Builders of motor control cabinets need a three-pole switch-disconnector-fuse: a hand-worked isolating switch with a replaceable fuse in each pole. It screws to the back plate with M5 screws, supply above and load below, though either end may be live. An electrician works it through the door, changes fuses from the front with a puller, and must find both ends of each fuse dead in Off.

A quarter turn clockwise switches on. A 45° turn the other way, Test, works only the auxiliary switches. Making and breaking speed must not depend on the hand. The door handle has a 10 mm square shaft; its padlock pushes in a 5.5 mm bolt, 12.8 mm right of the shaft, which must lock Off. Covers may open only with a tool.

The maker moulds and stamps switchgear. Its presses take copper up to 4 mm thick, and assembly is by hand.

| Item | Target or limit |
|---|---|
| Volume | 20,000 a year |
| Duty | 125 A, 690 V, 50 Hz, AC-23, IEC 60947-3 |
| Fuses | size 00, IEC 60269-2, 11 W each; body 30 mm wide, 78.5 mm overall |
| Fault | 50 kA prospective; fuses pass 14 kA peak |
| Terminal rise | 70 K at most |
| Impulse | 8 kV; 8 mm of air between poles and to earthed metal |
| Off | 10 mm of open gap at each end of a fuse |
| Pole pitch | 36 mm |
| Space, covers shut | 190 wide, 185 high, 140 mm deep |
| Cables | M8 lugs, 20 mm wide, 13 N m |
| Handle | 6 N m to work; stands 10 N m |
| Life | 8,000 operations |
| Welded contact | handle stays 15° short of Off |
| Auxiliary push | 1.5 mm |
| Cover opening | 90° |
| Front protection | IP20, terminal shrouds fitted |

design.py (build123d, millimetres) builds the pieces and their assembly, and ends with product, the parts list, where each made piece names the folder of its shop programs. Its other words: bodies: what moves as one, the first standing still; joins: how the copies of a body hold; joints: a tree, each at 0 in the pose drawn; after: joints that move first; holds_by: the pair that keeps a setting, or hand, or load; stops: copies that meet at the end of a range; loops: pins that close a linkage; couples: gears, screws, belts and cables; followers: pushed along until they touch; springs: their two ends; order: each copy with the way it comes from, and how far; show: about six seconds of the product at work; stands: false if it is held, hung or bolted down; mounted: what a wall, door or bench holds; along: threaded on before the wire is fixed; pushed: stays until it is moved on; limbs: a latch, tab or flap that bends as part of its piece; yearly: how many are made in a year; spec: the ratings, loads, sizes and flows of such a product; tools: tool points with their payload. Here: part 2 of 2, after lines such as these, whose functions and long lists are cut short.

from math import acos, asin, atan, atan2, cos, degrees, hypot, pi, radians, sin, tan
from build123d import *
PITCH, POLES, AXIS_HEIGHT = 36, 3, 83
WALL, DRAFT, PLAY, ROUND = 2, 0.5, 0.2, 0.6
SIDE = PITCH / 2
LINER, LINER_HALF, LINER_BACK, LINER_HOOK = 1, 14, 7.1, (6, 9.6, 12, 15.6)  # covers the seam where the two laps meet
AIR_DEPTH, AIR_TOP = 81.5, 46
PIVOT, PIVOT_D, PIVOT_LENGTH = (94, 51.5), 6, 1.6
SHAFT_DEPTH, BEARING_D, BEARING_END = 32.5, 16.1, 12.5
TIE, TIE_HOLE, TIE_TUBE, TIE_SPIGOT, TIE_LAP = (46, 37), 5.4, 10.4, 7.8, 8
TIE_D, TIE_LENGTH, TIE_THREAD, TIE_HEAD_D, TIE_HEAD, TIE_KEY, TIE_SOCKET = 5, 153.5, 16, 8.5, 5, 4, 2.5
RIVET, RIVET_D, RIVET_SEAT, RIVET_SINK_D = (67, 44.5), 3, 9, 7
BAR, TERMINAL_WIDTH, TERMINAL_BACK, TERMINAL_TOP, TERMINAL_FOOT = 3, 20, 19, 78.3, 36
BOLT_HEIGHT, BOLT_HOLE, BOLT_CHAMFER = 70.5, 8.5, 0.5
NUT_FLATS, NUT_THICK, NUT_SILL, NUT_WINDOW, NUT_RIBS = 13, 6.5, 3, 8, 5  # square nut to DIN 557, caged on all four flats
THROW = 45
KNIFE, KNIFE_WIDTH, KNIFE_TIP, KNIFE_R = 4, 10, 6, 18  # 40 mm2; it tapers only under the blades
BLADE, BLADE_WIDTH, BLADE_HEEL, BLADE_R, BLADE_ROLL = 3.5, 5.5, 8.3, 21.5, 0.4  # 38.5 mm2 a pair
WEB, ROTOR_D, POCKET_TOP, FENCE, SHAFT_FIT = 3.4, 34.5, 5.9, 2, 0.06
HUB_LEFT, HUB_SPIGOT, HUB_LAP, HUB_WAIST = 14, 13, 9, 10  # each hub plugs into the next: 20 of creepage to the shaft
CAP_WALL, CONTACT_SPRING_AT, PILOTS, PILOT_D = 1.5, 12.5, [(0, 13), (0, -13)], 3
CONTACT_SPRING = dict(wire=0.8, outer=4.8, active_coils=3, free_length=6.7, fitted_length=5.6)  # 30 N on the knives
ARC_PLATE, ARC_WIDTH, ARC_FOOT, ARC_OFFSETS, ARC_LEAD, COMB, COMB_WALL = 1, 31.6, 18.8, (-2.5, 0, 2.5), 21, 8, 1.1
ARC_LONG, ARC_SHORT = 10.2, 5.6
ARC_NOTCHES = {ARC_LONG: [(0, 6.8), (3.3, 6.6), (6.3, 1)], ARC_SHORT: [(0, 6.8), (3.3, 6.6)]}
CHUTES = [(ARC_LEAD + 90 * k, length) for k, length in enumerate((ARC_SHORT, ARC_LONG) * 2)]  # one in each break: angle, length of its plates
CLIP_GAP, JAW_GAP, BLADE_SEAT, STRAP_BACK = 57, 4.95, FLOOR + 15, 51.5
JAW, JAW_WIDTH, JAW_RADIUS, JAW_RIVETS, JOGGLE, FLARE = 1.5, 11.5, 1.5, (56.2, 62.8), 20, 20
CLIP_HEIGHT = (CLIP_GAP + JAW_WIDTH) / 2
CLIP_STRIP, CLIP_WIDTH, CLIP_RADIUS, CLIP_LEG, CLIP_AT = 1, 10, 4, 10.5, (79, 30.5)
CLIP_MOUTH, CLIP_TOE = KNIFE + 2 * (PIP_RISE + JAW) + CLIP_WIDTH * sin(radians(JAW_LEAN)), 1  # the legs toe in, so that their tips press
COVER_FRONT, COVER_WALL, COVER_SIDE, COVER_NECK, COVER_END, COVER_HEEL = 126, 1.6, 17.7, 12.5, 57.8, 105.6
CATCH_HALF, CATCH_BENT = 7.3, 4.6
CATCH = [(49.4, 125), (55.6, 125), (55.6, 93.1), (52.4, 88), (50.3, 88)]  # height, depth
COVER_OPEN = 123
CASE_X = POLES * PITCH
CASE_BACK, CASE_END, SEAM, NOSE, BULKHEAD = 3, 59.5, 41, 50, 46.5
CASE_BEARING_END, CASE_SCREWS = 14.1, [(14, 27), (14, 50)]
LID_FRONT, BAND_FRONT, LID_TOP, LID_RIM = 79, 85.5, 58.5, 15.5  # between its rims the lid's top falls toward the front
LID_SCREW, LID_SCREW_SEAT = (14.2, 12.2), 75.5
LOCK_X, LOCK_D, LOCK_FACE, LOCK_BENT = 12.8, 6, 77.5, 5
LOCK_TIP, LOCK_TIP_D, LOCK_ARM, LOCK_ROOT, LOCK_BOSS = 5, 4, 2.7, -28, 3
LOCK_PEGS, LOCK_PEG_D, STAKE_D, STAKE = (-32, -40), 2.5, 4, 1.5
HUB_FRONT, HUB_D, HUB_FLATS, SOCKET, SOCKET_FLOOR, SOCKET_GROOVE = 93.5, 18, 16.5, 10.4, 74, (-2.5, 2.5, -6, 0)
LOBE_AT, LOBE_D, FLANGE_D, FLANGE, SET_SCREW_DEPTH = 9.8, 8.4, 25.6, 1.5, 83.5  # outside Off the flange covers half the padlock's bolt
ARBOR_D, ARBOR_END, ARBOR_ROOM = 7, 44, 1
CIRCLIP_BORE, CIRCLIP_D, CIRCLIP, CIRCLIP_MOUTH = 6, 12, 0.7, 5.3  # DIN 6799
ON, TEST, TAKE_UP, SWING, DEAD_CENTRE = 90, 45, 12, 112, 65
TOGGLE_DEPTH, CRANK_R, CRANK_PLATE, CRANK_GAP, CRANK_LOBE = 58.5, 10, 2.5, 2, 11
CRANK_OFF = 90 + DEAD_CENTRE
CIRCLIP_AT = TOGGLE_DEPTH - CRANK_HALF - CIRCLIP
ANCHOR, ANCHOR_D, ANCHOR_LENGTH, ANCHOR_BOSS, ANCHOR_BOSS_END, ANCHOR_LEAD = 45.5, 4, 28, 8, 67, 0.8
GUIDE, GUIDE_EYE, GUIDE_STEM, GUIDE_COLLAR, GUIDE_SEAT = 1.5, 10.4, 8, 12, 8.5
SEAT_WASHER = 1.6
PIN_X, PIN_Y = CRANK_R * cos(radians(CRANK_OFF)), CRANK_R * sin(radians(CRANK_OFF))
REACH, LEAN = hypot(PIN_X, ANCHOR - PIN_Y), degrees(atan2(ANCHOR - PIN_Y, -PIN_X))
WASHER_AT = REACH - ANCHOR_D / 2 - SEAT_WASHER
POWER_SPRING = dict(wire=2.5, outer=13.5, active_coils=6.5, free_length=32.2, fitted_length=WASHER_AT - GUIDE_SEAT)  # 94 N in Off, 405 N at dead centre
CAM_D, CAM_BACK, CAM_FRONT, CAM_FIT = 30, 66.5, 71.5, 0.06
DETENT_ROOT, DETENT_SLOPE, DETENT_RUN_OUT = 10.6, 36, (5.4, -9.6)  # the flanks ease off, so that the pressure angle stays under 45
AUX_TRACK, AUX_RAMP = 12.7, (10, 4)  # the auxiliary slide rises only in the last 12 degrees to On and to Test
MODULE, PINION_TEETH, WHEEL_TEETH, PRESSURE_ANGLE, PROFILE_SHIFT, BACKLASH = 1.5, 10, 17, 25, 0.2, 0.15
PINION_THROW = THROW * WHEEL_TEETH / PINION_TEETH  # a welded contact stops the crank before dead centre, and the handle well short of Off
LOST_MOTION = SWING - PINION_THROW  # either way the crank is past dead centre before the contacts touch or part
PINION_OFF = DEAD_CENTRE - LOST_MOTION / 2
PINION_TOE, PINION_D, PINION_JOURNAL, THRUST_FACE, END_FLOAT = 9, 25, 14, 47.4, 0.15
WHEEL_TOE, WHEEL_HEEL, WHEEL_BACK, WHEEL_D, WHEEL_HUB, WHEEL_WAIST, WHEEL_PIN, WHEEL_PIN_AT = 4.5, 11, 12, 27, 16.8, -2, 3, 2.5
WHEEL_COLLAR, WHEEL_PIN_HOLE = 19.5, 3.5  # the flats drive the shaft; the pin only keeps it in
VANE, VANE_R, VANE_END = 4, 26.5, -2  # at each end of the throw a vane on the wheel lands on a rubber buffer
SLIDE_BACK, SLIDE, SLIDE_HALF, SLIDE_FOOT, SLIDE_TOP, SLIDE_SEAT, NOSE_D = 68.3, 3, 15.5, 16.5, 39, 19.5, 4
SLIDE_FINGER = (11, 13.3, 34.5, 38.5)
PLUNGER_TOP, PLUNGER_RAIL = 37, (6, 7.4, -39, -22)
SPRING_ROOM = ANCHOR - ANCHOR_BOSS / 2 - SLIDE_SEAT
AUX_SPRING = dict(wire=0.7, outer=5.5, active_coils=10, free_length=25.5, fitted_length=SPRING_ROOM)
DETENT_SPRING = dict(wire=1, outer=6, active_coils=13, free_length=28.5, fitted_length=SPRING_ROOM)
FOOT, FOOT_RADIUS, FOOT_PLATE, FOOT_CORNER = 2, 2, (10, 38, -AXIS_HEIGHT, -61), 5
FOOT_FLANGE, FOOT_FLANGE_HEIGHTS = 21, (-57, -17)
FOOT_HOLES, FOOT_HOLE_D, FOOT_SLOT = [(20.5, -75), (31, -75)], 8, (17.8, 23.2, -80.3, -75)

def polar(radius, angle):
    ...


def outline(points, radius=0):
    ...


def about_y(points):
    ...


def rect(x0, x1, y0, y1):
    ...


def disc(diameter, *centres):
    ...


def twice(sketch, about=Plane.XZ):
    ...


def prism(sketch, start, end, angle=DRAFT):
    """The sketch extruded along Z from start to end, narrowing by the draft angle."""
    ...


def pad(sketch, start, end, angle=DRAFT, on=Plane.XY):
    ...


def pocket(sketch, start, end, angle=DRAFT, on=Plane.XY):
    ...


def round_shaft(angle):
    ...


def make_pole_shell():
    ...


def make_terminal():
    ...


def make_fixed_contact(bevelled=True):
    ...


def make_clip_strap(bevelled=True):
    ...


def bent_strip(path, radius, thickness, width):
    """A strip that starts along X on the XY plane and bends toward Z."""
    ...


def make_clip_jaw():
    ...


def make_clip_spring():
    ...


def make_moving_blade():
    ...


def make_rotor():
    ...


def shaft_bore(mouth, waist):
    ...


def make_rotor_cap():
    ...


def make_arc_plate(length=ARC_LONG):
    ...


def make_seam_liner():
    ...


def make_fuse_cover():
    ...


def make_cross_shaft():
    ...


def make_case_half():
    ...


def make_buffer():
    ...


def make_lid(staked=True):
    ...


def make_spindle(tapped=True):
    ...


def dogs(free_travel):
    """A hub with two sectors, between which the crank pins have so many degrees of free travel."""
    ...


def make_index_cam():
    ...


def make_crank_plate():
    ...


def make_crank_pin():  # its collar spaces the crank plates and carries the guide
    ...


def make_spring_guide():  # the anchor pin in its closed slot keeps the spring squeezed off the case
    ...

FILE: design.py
def bevel_teeth(teeth, mate, shift, toe, heel, diameter):
    """A straight bevel gear with its apex at the origin, from z = toe to heel; involute on the back cone."""
    cone, slant = atan2(teeth, mate), MODULE * hypot(teeth, mate) / 2
    pitch_r, pressure = slant * tan(cone), radians(PRESSURE_ANGLE)
    flank = []
    for height in ((shift - 1.25) * MODULE, shift * MODULE, (shift + 1) * MODULE):
        roll = acos(min(1, pitch_r * cos(pressure) / (pitch_r + height)))
        half = ((pi + 4 * shift * tan(pressure)) * MODULE - BACKLASH) / 4 / pitch_r + tan(pressure) - pressure - tan(roll) + roll
        flank.append((tan(cone + atan(height / slant)), degrees(half / cos(cone))))
    with BuildPart() as gear:
        for z in (toe, heel):
            with BuildSketch(Plane.XY.offset(z)):
                with BuildLine():
                    for k in range(teeth):
                        middle, (root, root_half) = k * 360 / teeth, flank[0]
                        rise, fall = ([polar(z * r, middle + way * a) for r, a in flank] for way in (-1, 1))
                        ThreePointArc(*rise)
                        Line(rise[2], fall[2])
                        ThreePointArc(*fall)
                        Line(fall[0], polar(z * root, middle + 360 / teeth - root_half))
                make_face()
        loft(ruled=True)
        add(prism(disc(diameter), heel + 0.1, toe - 1, 2), mode=Mode.INTERSECT)
    return gear.part


def make_bevel_pinion():  # the split bulkhead holds it between collar and dogs
    heel, collar, front, top = (depth - SHAFT_DEPTH for depth in (BULKHEAD, THRUST_FACE, NOSE + END_FLOAT, CIRCLIP_AT - 2 * PLAY))
    with BuildPart() as pinion:
        add(bevel_teeth(PINION_TEETH, WHEEL_TEETH, PROFILE_SHIFT, PINION_TOE, heel, PINION_D - 1), rotation=(0, 0, 180 / PINION_TEETH - PINION_OFF))
        pad(disc(PINION_D), collar, heel)
        pad(disc(PINION_JOURNAL), collar, front, 0)
        pad(dogs(LOST_MOTION), front, top)
        pocket(disc(ARBOR_D), top, ARBOR_END - ARBOR_ROOM - SHAFT_DEPTH)
    return pinion.part


def make_bevel_wheel(drilled=True):  # it is meshed in the open case, with the vane on the Off buffer
    end = HUB_LAP - HUB_LEFT
    with BuildPart() as wheel:
        add(bevel_teeth(WHEEL_TEETH, PINION_TEETH, -PROFILE_SHIFT, WHEEL_TOE, WHEEL_HEEL, WHEEL_D), rotation=(0, 0, THROW - 90))
        pad(disc(WHEEL_D + PLAY), WHEEL_BACK, WHEEL_HEEL)
        pad(disc(WHEEL_HUB), WHEEL_BACK, end)
        pad(Rot(Z=90 + THROW / 2) * rect(0, VANE_R, -VANE / 2, VANE / 2), WHEEL_BACK, VANE_END)
        pad(disc(WHEEL_COLLAR), WHEEL_BACK, CASE_BEARING_END - 0.1)
        pad(disc(BEARING_D - 0.15), WHEEL_BACK, SIDE - PLAY)
        for mouth in (end, SIDE - PLAY):
            shaft_bore(mouth, WHEEL_WAIST)
        if drilled:
            pocket(disc(WHEEL_PIN_HOLE, (0, WHEEL_PIN_AT)), -WHEEL_HUB, WHEEL_HUB, 0, Plane.YZ)
    return wheel.part


def cam_follower(nose, top):
    """A plate with a round nose, and a slot and peg for its spring."""
    slot, peg = DETENT_SPRING["outer"] / 2 + PLAY, 1.2
    with BuildSketch() as plate:
        Polygon(*about_y([(NOSE_D / 2, nose), (NOSE_D - 1, SLIDE_FOOT), (SLIDE_HALF, SLIDE_FOOT), (SLIDE_HALF, top), (slot, top),
                          (slot, SLIDE_SEAT), (peg, SLIDE_SEAT), (peg, top - 2)]), align=None)
        fillet(plate.vertices().filter_by(lambda corner: corner.Y > nose), ROUND)
        add(disc(NOSE_D, (0, nose)))
    return plate.sketch


def make_auxiliary_slide():
    with BuildPart() as slide:
        pad(cam_follower(AUX_TRACK + NOSE_D / 2, SLIDE_TOP), SLIDE_BACK, SLIDE_BACK + SLIDE, 0)
        pad(twice(rect(*SLIDE_FINGER), Plane.YZ), SLIDE_BACK + SLIDE, LID_FRONT - 1)
    return slide.part


def plunger_outline():
    return cam_follower(DETENT_ROOT + NOSE_D / 2 / cos(radians(DETENT_SLOPE)), PLUNGER_TOP)


def make_detent_plunger():
    with BuildPart() as plunger:
        pad(plunger_outline(), SLIDE_BACK, SLIDE_BACK + SLIDE, 0)
    return plunger.part


def make_lock_finger():
    inside, width = LID_FRONT - WALL, LOCK_D - 1.2
    pegs = [(LOCK_X, height) for height in LOCK_PEGS]
    with BuildPart() as finger:
        with BuildSketch(Plane.XY.offset(inside)):
            SlotCenterPoint((LOCK_X, (LOCK_PEGS[1] + LOCK_TIP) / 2), (LOCK_X, LOCK_TIP), width)
        extrude(amount=-LOCK_ARM)
        pad(disc(LOCK_D - 0.5, (LOCK_X, 0)), inside - LOCK_ARM, LOCK_FACE, 0)
        pad(disc(width, *pegs), inside, inside - LOCK_BOSS, 0)
        pad(disc(LOCK_TIP_D, (LOCK_X, LOCK_TIP)), inside - LOCK_ARM, CAM_FRONT + 0.3, 2)
        pocket(disc(LOCK_PEG_D + PLAY, *pegs), inside, inside - LOCK_BOSS, 0)
    return finger.part


def foot_plate(edge):
    """The part of the foot that lies on the mounting plate, with its web drawn back to x = edge."""
    x0, x1, y0, y1 = FOOT_PLATE
    low, high = FOOT_FLANGE_HEIGHTS
    relief = SIDE + FOOT + FOOT_RADIUS + 2
    with BuildSketch() as plate:
        Polygon((x0, y0), (x1, y0), (x1, high), (edge, high), (edge, low), (relief, low), (relief, y1), (x0, y1), align=None)
        fillet(plate.vertices().filter_by(lambda corner: corner.Y == y0 or corner.X == x1), FOOT_CORNER)
        fillet(plate.vertices().filter_by(lambda corner: corner.Y == y1 or corner.X == relief), 1.5)
        add([disc(FOOT_HOLE_D, *FOOT_HOLES), rect(*FOOT_SLOT)], mode=Mode.SUBTRACT)
    return plate.sketch


def make_mounting_foot():
    low, high = FOOT_FLANGE_HEIGHTS
    start = SIDE + FOOT + FOOT_RADIUS + 0.25
    flange = bent_strip([(0.25, 90), (FOOT_FLANGE - FOOT - FOOT_RADIUS, 0)], FOOT_RADIUS, FOOT, high - low)
    with BuildPart() as foot:
        pad(foot_plate(start), 0, FOOT, 0)
        add(Pos(start, (low + high) / 2) * Rot(Z=180) * flange)
        pocket(disc(4, *[(-height, depth) for depth, height in CASE_SCREWS]), SIDE, start, 0, Plane.YZ)
    return foot.part


def make_tie_rod():
    with BuildPart() as rod:
        pad(disc(TIE_HEAD_D), 0, TIE_HEAD, 0)
        chamfer(rod.edges().sort_by(Axis.Z)[-1], 2 * PLAY)
        pad(disc(TIE_D), 0, -TIE_LENGTH, 0)
        pocket(hexagon(TIE_KEY), TIE_HEAD, TIE_HEAD - TIE_SOCKET, 0)
    return rod.part


def make_spring(wire, outer, fitted_length, **_):
    return make_ring(outer - 2 * wire, outer, fitted_length)


def make_ring(bore, diameter, length):
    with BuildPart() as ring:
        pad(disc(diameter), 0, length, 0)
        Hole(bore / 2)
    return ring.part


def make_pin(diameter, length):
    with BuildPart() as pin:
        pad(disc(diameter), 0, length, 0)
        chamfer(pin.edges().filter_by(GeomType.CIRCLE), diameter / 10)
    return pin.part


def hexagon(flats):
    return outline([polar(flats / 2 / cos(pi / 6), 60 * k) for k in range(6)])


def make_nut(thread, flats, thickness, collar=0):
    with BuildPart() as nut:
        pad(hexagon(flats), 0, thickness, 0)
        pad(disc(flats - 0.7), 0, thickness + collar, 0)
        Hole(thread / 2)
    return nut.part


def make_square_nut():
    with BuildPart() as nut:
        Box(NUT_FLATS, NUT_FLATS, NUT_THICK, align=(Align.CENTER, Align.CENTER, Align.MIN))
        Hole(8 / 2)
    return nut.part


def make_circlip():
    with BuildPart() as circlip:
        add(make_ring(CIRCLIP_BORE, CIRCLIP_D, CIRCLIP))
        pocket(rect(0, CIRCLIP_D, -CIRCLIP_MOUTH / 2, CIRCLIP_MOUTH / 2), 0, CIRCLIP, 0)
    return circlip.part


def make_screw(thread, length, head=0, height=0, key=2):
    with BuildPart() as screw:
        pad(disc(thread), 0, -length, 0)
        if head:
            pad(disc(head), 0, height, 0)
            fillet(screw.edges().sort_by(Axis.Z)[-1], head / 10)
        pocket(hexagon(key), height, height - 1.5, 0)
    return screw.part


def make_rivet(grip):
    with BuildPart() as rivet:
        with BuildSketch(Plane.XZ):
            with BuildLine():
                rim, crown = 0.875 * RIVET_D, 0.6 * RIVET_D
                Polyline((rim, 0), (RIVET_D / 2, 0), (RIVET_D / 2, -grip), (rim, -grip))
                TangentArc((0, crown), (rim, 0), tangent=(1, 0))
                TangentArc((0, -grip - crown), (rim, -grip), tangent=(1, 0))
                Line((0, crown), (0, -grip - crown))
            make_face()
        revolve()
    return rivet.part


# Places
FLIP, ALONG_X = Rot(X=180), Rot(Y=90)
BOTH = (Location(), FLIP)
poles = [Location(Plane((k * PITCH, 0, AXIS_HEIGHT), (0, -1, 0), (-1, 0, 0))) for k in range(POLES)]
fronts = [Pos(k * PITCH, 0, AXIS_HEIGHT) * Rot(X=90) for k in range(POLES)]
case_at, lid_at = Pos(CASE_X) * poles[0], Pos(CASE_X) * fronts[0]
ends = [pole * flip for pole in poles for flip in BOTH]
in_off = FLIP * round_shaft(90 - THROW)
rotor_faces = [pole * in_off * flip for pole in poles for flip in BOTH]
blades = [face * Rot(Z=angle) * Pos(Z=WEB / 2) for face in rotor_faces for angle in (0, 180)]
contact_springs = [blade * Pos(CONTACT_SPRING_AT, 0, BLADE) for blade in blades]
halves = [lid_at * Rot(Z=angle) for angle in (0, 180)]
guides = [half * Pos(PIN_X, PIN_Y, TOGGLE_DEPTH) * Rot(Z=LEAN) for half in halves]
power_springs = [guide * Pos(GUIDE_SEAT) * ALONG_X for guide in guides]
aux_spring, detent_spring = (half * Pos(0, SLIDE_SEAT, SLIDE_BACK + SLIDE / 2) * Rot(X=-90) for half in halves)
ties = [Pos(TIE[0], way * TIE[1], SIDE) for way in (1, -1)]
arc_plates = {size: [pole * FLIP * round_shaft(angle) * Pos(ARC_FOOT, offset) * Rot(X=90)
                     for pole in poles for angle, length in CHUTES if length == size for offset in ARC_OFFSETS] for size in ARC_NOTCHES}

if __name__ == "__main__":
    shell, cover, case_half = make_pole_shell(), make_fuse_cover(), make_case_half()
    terminal, contact, strap, jaw, clip = make_terminal(), make_fixed_contact(), make_clip_strap(), make_clip_jaw(), make_clip_spring()
    rotor, cap, blade = make_rotor(), make_rotor_cap(), make_moving_blade()
    arc_plate, short_plate = make_arc_plate(), make_arc_plate(ARC_SHORT)
    assembly = Compound(children=[
        *[end * shell for end in ends],  # Pole shell
        *[front * cover for front in fronts],  # Fuse cover
        *[end * Pos(TERMINAL_BACK) * ALONG_X * terminal for end in ends],  # Terminal
        *[end * Pos(TERMINAL_BACK - NUT_THICK, BOLT_HEIGHT) * ALONG_X * make_square_nut() for end in ends],  # Terminal nut
        *[end * contact for end in ends],  # Fixed contact
        *[end * strap for end in ends],  # Clip strap
        *[end * Pos(STRAP_BACK, CLIP_HEIGHT) * flip * Pos(Z=KNIFE / 2) * jaw for end in ends for flip in BOTH],  # Clip jaw
        *[end * Pos(depth, CLIP_HEIGHT, KNIFE / 2 + JAW) * make_rivet(KNIFE + 2 * JAW) for end in ends for depth in JAW_RIVETS],  # Jaw rivet
        *[end * Pos(*CLIP_AT, -CLIP_MOUTH / 2 - CLIP_STRIP) * Rot(Z=90) * Rot(Y=CLIP_TOE) * clip for end in ends],  # Clip spring
        *[place * arc_plate for place in arc_plates[ARC_LONG]],  # Arc plate
        *[place * short_plate for place in arc_plates[ARC_SHORT]],  # Short arc plate
        *[pole * Pos(LINER_BACK) * ALONG_X * make_seam_liner() for pole in poles],  # Seam liner
        *[end * Pos(*RIVET, RIVET_SEAT) * make_rivet(2 * RIVET_SEAT) for end in ends],  # Shell rivet
        *[pole * in_off * rotor for pole in poles],  # Rotor
        *[face * cap for face in rotor_faces],  # Rotor cap
        *[place * blade for place in blades],  # Moving blade
        *[place * make_spring(**CONTACT_SPRING) for place in contact_springs],  # Contact spring
        case_at * in_off * make_cross_shaft(),  # Cross shaft-1
        case_at * in_off * make_bevel_wheel(),  # Bevel wheel-1
        case_at * in_off * Pos(-8, 0, WHEEL_PIN_AT) * ALONG_X * make_pin(WHEEL_PIN, 16),  # Wheel pin-1
        *[case_at * flip * case_half for flip in BOTH],  # Case half
        *[case_at * flip * round_shaft(180 + THROW / 2) * make_buffer() for flip in BOTH],  # Buffer
        lid_at * make_lid(),  # Lid-1
        lid_at * make_spindle(),  # Spindle-1
        lid_at * make_index_cam(),  # Index cam-1
        lid_at * Pos(Z=SHAFT_DEPTH) * Rot(Z=PINION_OFF) * make_bevel_pinion(),  # Bevel pinion-1
        *[lid_at * Pos(Z=TOGGLE_DEPTH) * Rot(Z=CRANK_OFF) * flip * Pos(Z=CRANK_GAP / 2) * make_crank_plate() for flip in BOTH],  # Crank plate
        *[guide * make_crank_pin() for guide in guides],  # Crank pin
        *[guide * make_spring_guide() for guide in guides],  # Spring guide
        *[place * make_spring(**POWER_SPRING) for place in power_springs],  # Power spring
        *[guide * Pos(WASHER_AT) * ALONG_X * make_ring(8.4, 16, SEAT_WASHER) for guide in guides],  # Seat washer
        *[half * Pos(0, ANCHOR, TOGGLE_DEPTH - ANCHOR_LENGTH / 2) * make_pin(ANCHOR_D, ANCHOR_LENGTH) for half in halves],  # Anchor pin
        lid_at * make_auxiliary_slide(),  # Auxiliary slide-1
        aux_spring * make_spring(**AUX_SPRING),  # Return spring-1
        halves[1] * make_detent_plunger(),  # Detent plunger-1
        detent_spring * make_spring(**DETENT_SPRING),  # Detent spring-1
        lid_at * make_lock_finger(),  # Lock finger-1
        lid_at * Pos(Z=CIRCLIP_AT) * Rot(Z=225) * make_circlip(),  # Arbor clip-1
        lid_at * Pos(0, -LOBE_AT, HUB_FRONT) * make_ring(2.7, 6, 0.5),  # Hub washer-1
        lid_at * Pos(0, -LOBE_AT, HUB_FRONT + 0.5) * make_screw(2.5, 5, 4.5, 2.5),  # Hub screw-1
        lid_at * Pos(0, -SOCKET / 2 - 8, SET_SCREW_DEPTH) * Rot(X=90) * make_screw(4, 8),  # Shaft clamp screw-1
        *[half * Pos(*LID_SCREW, LID_SCREW_SEAT) * make_screw(2.5, 30, 4.5, 2.5) for half in halves],  # Lid screw
        *[half * Pos(*LID_SCREW, NOSE - PLAY) * make_ring(2.5, 3.5, -5) for half in halves],  # Lid insert
        lid_at * make_mounting_foot(),  # Mounting foot-1
        *[case_at * FLIP * Pos(*at, SIDE + FOOT) * make_screw(3.5, 32, 6.6, 2.9) for at in CASE_SCREWS],  # Case screw
        *[poles[0] * tie * make_tie_rod() for tie in ties],  # Tie rod
        *[case_at * FLIP * tie * make_ring(5.3, 10, 1) for tie in ties],  # Tie washer
        *[case_at * FLIP * tie * Pos(Z=1) * make_nut(TIE_D, 8, 4.7, 1.5) for tie in ties],  # Tie nut
    ])

LEFT, RIGHT, AHEAD, BEHIND, UP, DOWN = [-1, 0, 0], [1, 0, 0], [0, -1, 0], [0, 1, 0], [0, 0, 1], [0, 0, -1]
RESIN, PALE, DARK = "PA6-GF30 V0", "#e6e3d8 plastic", "#3c4146 plastic"


def point(place, x=0, y=0, z=0):
    return list((place * Pos(x, y, z)).position)


def copies(name, each, group=1):
    """The names of the copies in the group-th set of so many."""
    return [f"{name}-{(group - 1) * each + k + 1}" for k in range(each)]


def put(names, way, travel=50):
    return {"put": [names] if isinstance(names, str) else names, "from": way, "travel": travel}


def made(name, material, finish, **more):
    return {name: {"folder": name.lower().replace(" ", "_"), "material": material, "finish": finish, **more}}


def pole_steps(p):
    steps, inside, rotor_steps = [], [], []
    for e, near, far, out in ((2 * p - 1, LEFT, RIGHT, UP), (2 * p, RIGHT, LEFT, DOWN)):
        steps += [{"group": f"clip {e}", "steps": [{"put": [f"Clip strap-{e}"]}, put(f"Clip jaw-{2 * e - 1}", near), put(f"Clip jaw-{2 * e}", far),
                                                   put(copies("Jaw rivet", 2, e), near), put(f"Clip spring-{e}", out)]},
                  {"group": f"terminal {e}", "steps": [{"put": [f"Terminal-{e}"]}, put(f"Fixed contact-{e}", BEHIND)]}]
        inside += [put(f"@clip {e}", LEFT), put(f"@terminal {e}", LEFT)]
        steps.append({"group": f"cap {e}", "steps": [{"put": [f"Rotor cap-{e}"]}, put(copies("Contact spring", 2, e), near)]})
        rotor_steps += [put(copies("Moving blade", 2, e), far), put(f"@cap {e}", far)]
    inside += [put(copies(name, each, p), LEFT) for name, each in (("Terminal nut", 2), ("Seam liner", 1), ("Arc plate", 6), ("Short arc plate", 6))]
    return [*steps, {"group": f"rotor {p}", "steps": [{"put": [f"Rotor-{p}"]}, *rotor_steps]},
            {"group": f"pole {p}", "steps": [{"put": [f"Pole shell-{2 * p}"]}, *inside, put(f"@rotor {p}", LEFT), put(f"Pole shell-{2 * p - 1}", LEFT),
                                             put(f"Shell rivet-{2 * p - 1}", LEFT), put(f"Shell rivet-{2 * p}", RIGHT)]}]


EACH_POLE, EACH_END, EACH_BLADE, PAIR = range(1, POLES + 1), range(1, 2 * POLES + 1), range(1, 4 * POLES + 1), (1, 2)
spindle_axis = {"at": point(lid_at, z=TOGGLE_DEPTH), "axis": BEHIND}
guide_ways = [list(guide.x_axis.direction) for guide in guides]

product = {
    "name": "Three-pole 125 A switch-disconnector-fuse, NH00",
    "yearly": 20000,
    "pieces": {
        **made("Pole shell", RESIN, PALE), **made("Fuse cover", "PC V0", "clear"),
        **made("Terminal", "copper ETP", "silver"), **made("Fixed contact", "copper ETP", "silver"),
        **made("Clip strap", "copper ETP", "silver"),
        **made("Clip jaw", "copper CuCr1Zr", "silver"),  # age-hardened spring strip, temper R540
        **made("Clip spring", "stainless spring steel 301", "stainless steel"), **made("Seam liner", "vulcanised fibre", "grey plastic"),
        **made("Arc plate", "steel DC01", "nickel"), **made("Short arc plate", "steel DC01", "nickel"), **made("Moving blade", "copper ETP", "silver"),
        **made("Rotor", RESIN, PALE), **made("Rotor cap", RESIN, PALE),
        **made("Contact spring", "stainless spring steel 301", "stainless steel"), **made("Cross shaft", "steel C45", "zinc steel"),
        **made("Bevel wheel", "alloy steel 42CrMo4", "steel"), **made("Bevel pinion", "alloy steel 42CrMo4", "steel"),
        **made("Spindle", "zinc", "zinc"), **made("Case half", RESIN, DARK), **made("Lid", RESIN, DARK, set=True),
        **made("Index cam", "sintered steel", "steel"), **made("Crank plate", "steel DC01", "zinc steel"),
        **made("Crank pin", "case-hardening steel 16MnCr5", "steel"), **made("Buffer", "rubber PU", "black rubber"),  # 90 Shore A
        **made("Spring guide", "steel C45", "steel"), **made("Power spring", "spring steel", "steel"),
        **made("Auxiliary slide", "acetal (POM)", "black plastic"), **made("Return spring", "spring steel", "steel"),
        **made("Detent plunger", "sintered steel", "steel"), **made("Detent spring", "spring steel", "steel"),
        **made("Lock finger", "acetal (POM)", "white plastic"), **made("Mounting foot", "steel DC01", "zinc steel"),
        **made("Tie rod", "cold-heading steel C10C", "zinc steel",
               threads=[{"male": True, "d": TIE_D, "pitch": 0.8, "from": [0, 0, TIE_THREAD - TIE_LENGTH], "to": [0, 0, -TIE_LENGTH]}]),
        "Terminal nut": {"bought": "square nut DIN 557 M8", "material": "steel", "finish": "zinc steel",
                         "threads": [{"male": False, "d": 8, "pitch": 1.25, "from": [0, 0, 0], "to": [0, 0, NUT_THICK]}]},
        "Jaw rivet": {"bought": "RIVET 3x7"},
        "Shell rivet": {"bought": "RIVET 3x18"},
        "Wheel pin": {"bought": "ISO2338 3x16"}, "Seat washer": {"bought": "ISO7089 M8"}, "Arbor clip": {"bought": f"DIN6799 {CIRCLIP_BORE}"},
        "Anchor pin": {"bought": "hardened dowel pin ISO 8734 4 x 28", "material": "bearing steel 100Cr6", "finish": "steel"},
        "Hub washer": {"bought": "ISO7089 M2.5"}, "Hub screw": {"bought": "ISO4762 M2.5x5", "finish": "zinc steel"}, "Shaft clamp screw": {"bought": "ISO4026 M4x8"},
        "Lid screw": {"bought": "ISO4762 M2.5x30", "finish": "blackened steel"},  # with a locking patch on the thread
        "Lid insert": {"bought": "INSERT M2.5x5"}, "Case screw": {"bought": "TAPPING 3.5x32"},
        "Tie washer": {"bought": "ISO7089 M5"}, "Tie nut": {"bought": "ISO7040 M5"},
    },
    "bodies": {
        "frame": [],
        "spindle": ["Spindle-1", "Index cam-1", "Arbor clip-1", "Hub washer-1", "Hub screw-1", "Shaft clamp screw-1"],
        "crank": [*copies("Crank plate", 2), *copies("Crank pin", 2)],
        "pinion": ["Bevel pinion-1"],
        "shaft": ["Cross shaft-1", "Bevel wheel-1", "Wheel pin-1", *copies("Rotor", POLES), *copies("Rotor cap", 2 * POLES)],
        "slide": ["Auxiliary slide-1"],
        "plunger": ["Detent plunger-1"],
        **{f"guide {k}": [f"Spring guide-{k}"] for k in PAIR},
        **{f"seat {k}": [f"Seat washer-{k}"] for k in PAIR},
        **{f"blade {k}": [f"Moving blade-{k}"] for k in EACH_BLADE},
        **{f"cover {p}": [f"Fuse cover-{p}"] for p in EACH_POLE},
    },
    "joins": [
        *[[f"Fixed contact-{e}", f"Terminal-{e}", "weld"] for e in EACH_END],  # by laser, which leaves the terminal hard
        *[[f"Clip spring-{e}", jaw, "snap"] for e in EACH_END for jaw in copies("Clip jaw", 2, e)],
        *[[cap, f"Rotor-{p}", "weld"] for p in EACH_POLE for cap in copies("Rotor cap", 2, p)],
        *[[f"Crank pin-{k}", plate, "press"] for k in PAIR for plate in copies("Crank plate", 2)],
        *[[f"Fuse cover-{p}", shell, "snap"] for p in EACH_POLE for shell in copies("Pole shell", 2, p)],  # ears over pivots
        ["Wheel pin-1", "Cross shaft-1", "press"], ["Lid-1", "Lock finger-1", "stake"],
        ["Lid insert-1", "Case half-2", "press"], ["Lid insert-2", "Case half-1", "press"],  # knurled and set hot
    ],
    # The socket stands at toggle + handle degrees: 0 in Off, 90 in On (the cam's lug on the lid's rib), -45 in Test.
    # It turns in the lid and drives the crank; "handle" is the free travel between the two
    "joints": [
        {"name": "toggle", "type": "hinge", "on": "frame", "moves": "crank", **spindle_axis, "range": [0, SWING], "after": {"handle": ON - SWING}},
        {"name": "handle", "type": "hinge", "on": "crank", "moves": "spindle", **spindle_axis, "range": [-TEST, TAKE_UP],
         "holds_by": ["Detent plunger-1", "Index cam-1"]},
        {"name": "pinion", "type": "hinge", "on": "frame", "moves": "pinion", **spindle_axis, "range": [0, PINION_THROW]},
        {"name": "contacts", "type": "hinge", "on": "frame", "moves": "shaft", "at": point(poles[1], SHAFT_DEPTH), "axis": RIGHT, "range": [0, THROW]},
        {"name": "auxiliary", "type": "slide", "on": "frame", "moves": "slide", "at": point(aux_spring), "axis": UP, "range": [0, 2]},
        {"name": "detent", "type": "slide", "on": "frame", "moves": "plunger", "at": point(detent_spring), "axis": DOWN, "range": [0, 4.2]},
        *[{"name": f"guide {k}", "type": "hinge", "on": "crank", "moves": f"guide {k}", "at": point(guides[k - 1]), "axis": BEHIND} for k in PAIR],
        *[{"name": f"seat {k}", "type": "slide", "on": f"guide {k}", "moves": f"seat {k}", "at": point(guides[k - 1], WASHER_AT),
           "axis": guide_ways[k - 1], "range": [ANCHOR - CRANK_R - REACH - PLAY, 0]} for k in PAIR],
        *[{"name": f"wipe {k}", "type": "slide", "on": "shaft", "moves": f"blade {k}", "at": point(contact_springs[k - 1]),
           "axis": list(blades[k - 1].z_axis.direction), "range": [0, POCKET_TOP - WEB / 2 - BLADE]} for k in EACH_BLADE],
        *[{"name": f"cover {p}", "type": "hinge", "on": "frame", "moves": f"cover {p}", "at": point(poles[p - 1] * FLIP, *PIVOT), "axis": RIGHT,
           "range": [0, COVER_OPEN], "after": {f"catch {p}": CATCH_BENT}, "holds_by": [f"Fuse cover-{p}", f"Pole shell-{2 * p}"]} for p in EACH_POLE],
    ],
    "stops": [
        *[{"joint": "contacts", "at": angle, "between": ["Bevel wheel-1", f"Buffer-{k}"]} for k, angle in zip(PAIR, (0, THROW))],
        {"joint": "handle", "at": -TEST, "between": ["Index cam-1", "Crank pin-1"]},
        {"joint": "handle", "at": TAKE_UP, "between": ["Index cam-1", "Crank pin-1"]},
        *[{"joint": f"cover {p}", "at": COVER_OPEN, "between": [f"Fuse cover-{p}", f"Pole shell-{2 * p}"]} for p in EACH_POLE],
    ],
    "loops": [{"type": "slot", "between": [f"guide {k}", "frame"], "at": point(halves[k - 1], 0, ANCHOR, TOGGLE_DEPTH), "axis": BEHIND,
               "along": guide_ways[k - 1]} for k in PAIR],
    "couples": [{"follows": "contacts", "drive": "pinion", "ratio": PINION_TEETH / WHEEL_TEETH, "between": ["Bevel wheel-1", "Bevel pinion-1"]}],
    "followers": [
        {"joint": "pinion", "between": ["Bevel pinion-1", "Crank pin-1"], "pushed": True},
        {"joint": "auxiliary", "between": ["Auxiliary slide-1", "Index cam-1"], "toward": -1},
        {"joint": "detent", "between": ["Detent plunger-1", "Index cam-1"], "toward": -1},
        *[{"joint": f"seat {k}", "between": [f"Seat washer-{k}", f"Anchor pin-{k}"], "toward": 1} for k in PAIR],
        *[{"joint": f"wipe {4 * p - k}", "between": [f"Moving blade-{4 * p - k}", f"Fixed contact-{2 * p - 1 + k % 2}"], "toward": -1}
          for p in EACH_POLE for k in range(4)],
    ],
    "limbs": [
        *[{"name": f"catch {p}", "of": f"Fuse cover-{p}", "box": [[-8, AIR_TOP, AIR_DEPTH], [8, CATCH[1][0] + 0.05, COVER_FRONT - 3]],
           "at": point(fronts[p - 1], 0, PIVOT[1], COVER_FRONT - 3), "axis": LEFT, "range": [0, CATCH_BENT]} for p in EACH_POLE],
        {"name": "lock", "of": "Lock finger-1", "box": [[0, LOCK_ROOT, CAM_FRONT], [SIDE, LOCK_TIP + LOCK_D, LID_FRONT]],
         "at": point(lid_at, LOCK_X, LOCK_ROOT, LID_FRONT - WALL - LOCK_ARM / 2), "axis": LEFT, "range": [0, LOCK_BENT]},
    ],
    "springs": [
        *[{"copy": f"Power spring-{k}", "from": [f"guide {k}", point(place)], "to": [f"seat {k}", point(place, z=POWER_SPRING["fitted_length"])]}
          for k, place in enumerate(power_springs, 1)],
        *[{"copy": f"Contact spring-{k}", "from": [f"blade {k}", point(place)], "to": ["shaft", point(place, z=CONTACT_SPRING["fitted_length"])]}
          for k, place in enumerate(contact_springs, 1)],
        *[{"copy": copy, "from": [body, point(place)], "to": ["frame", point(place, z=SPRING_ROOM)]}
          for copy, body, place in (("Return spring-1", "slide", aux_spring), ("Detent spring-1", "plunger", detent_spring))],
    ],
    "order": [
        *[step for p in EACH_POLE for step in pole_steps(p)],
        *[{"group": f"strut {k}", "steps": [{"put": [f"Spring guide-{k}"]}, put(f"Power spring-{k}", guide_ways[k - 1]),
                                            put(f"Seat washer-{k}", guide_ways[k - 1]), put(f"Anchor pin-{k}", AHEAD)]} for k in PAIR],
        {"group": "toggle", "steps": [{"put": ["Crank plate-2"]}, put(copies("Crank pin", 2), AHEAD), put("@strut 1", AHEAD), put("@strut 2", AHEAD),
                                      put("Crank plate-1", AHEAD)]},
        {"group": "auxiliary", "steps": [{"put": ["Auxiliary slide-1"]}, put("Return spring-1", UP)]},
        {"group": "detent", "steps": [{"put": ["Detent plunger-1"]}, put("Detent spring-1", DOWN)]},
        {"group": "drive", "steps": [{"put": ["Lid-1"]}, put("Lock finger-1", BEHIND), put("Spindle-1", AHEAD), put("@auxiliary", BEHIND),
                                     put("@detent", BEHIND), put("Index cam-1", BEHIND), put("@toggle", BEHIND),
                                     {"put": ["Arbor clip-1"], "path": [[7, 0, 7], [0, 30, 0]]},
                                     put("Shaft clamp screw-1", DOWN, 15), put("Hub washer-1", AHEAD), put("Hub screw-1", AHEAD)]},
        {"group": "shaft", "steps": [{"put": ["Cross shaft-1"]}, put("Bevel wheel-1", RIGHT), put("Wheel pin-1", list((case_at * in_off).x_axis.direction))]},
        {"put": ["Case half-2"]}, put(copies("Buffer", 2), LEFT), put("@shaft", LEFT), put("Bevel pinion-1", LEFT, 140),
        put("Case half-1", LEFT, 140), put(copies("Lid insert", 2), AHEAD),
        put("Mounting foot-1", RIGHT), put(copies("Case screw", 2), RIGHT), put("@drive", AHEAD), put(copies("Lid screw", 2), AHEAD),
        *[put(f"@pole {p}", LEFT, 140) for p in reversed(EACH_POLE)],
        put(copies("Tie rod", 2), LEFT, 160), put(copies("Tie washer", 2), RIGHT), put(copies("Tie nut", 2), RIGHT),
        *[put(f"Fuse cover-{p}", AHEAD) for p in EACH_POLE],
    ],
    "show": [
        {"move": {"handle": TAKE_UP}, "seconds": 0.3},
        {"move": {"toggle": DEAD_CENTRE + 2}, "seconds": 0.8},
        {"move": {"toggle": SWING, "handle": ON - SWING}, "seconds": 0.3},
        {"move": {"handle": -TEST}, "seconds": 0.5},
        {"move": {"toggle": DEAD_CENTRE - 5}, "seconds": 0.8},
        {"move": {"toggle": 0, "handle": 0}, "seconds": 0.3},
        {"move": {"handle": -TEST}, "seconds": 0.4},
        {"move": {"handle": 0}, "seconds": 0.4},
        {"move": {"lock": LOCK_BENT}, "seconds": 0.2},
        {"move": {f"catch {p}": CATCH_BENT for p in EACH_POLE}, "seconds": 0.2},
        {"move": {f"cover {p}": COVER_OPEN for p in EACH_POLE}, "seconds": 1.2},
        {"move": {f"cover {p}": 0 for p in EACH_POLE}, "seconds": 1},
        {"move": {"lock": 0, **{f"catch {p}": 0 for p in EACH_POLE}}, "seconds": 0.2},
    ],
    "stands": False,
    "mounted": ["Mounting foot-1", *copies("Pole shell", 2 * POLES)],
    "spec": {"volts": 690, "amps": 125, "hz": 50, "ka": 50, "bil_kv": 8, "watts_lost": 50,  # with its fuses, which are sold apart
             "ip": "IP20",  # from the front; the terminals are bare until shrouds, sold apart, are fitted
             "loads": [{"joint": "handle", "newton_metres": 10}],
             "mates": [["Clip jaw-1", "NH00 base"], ["Terminal-1", "lug M8"]],
             "swap": {"pull": AHEAD, "grip": "Fuse cover-1", "release": "catch 1", "live": False, "tools": True}},
}
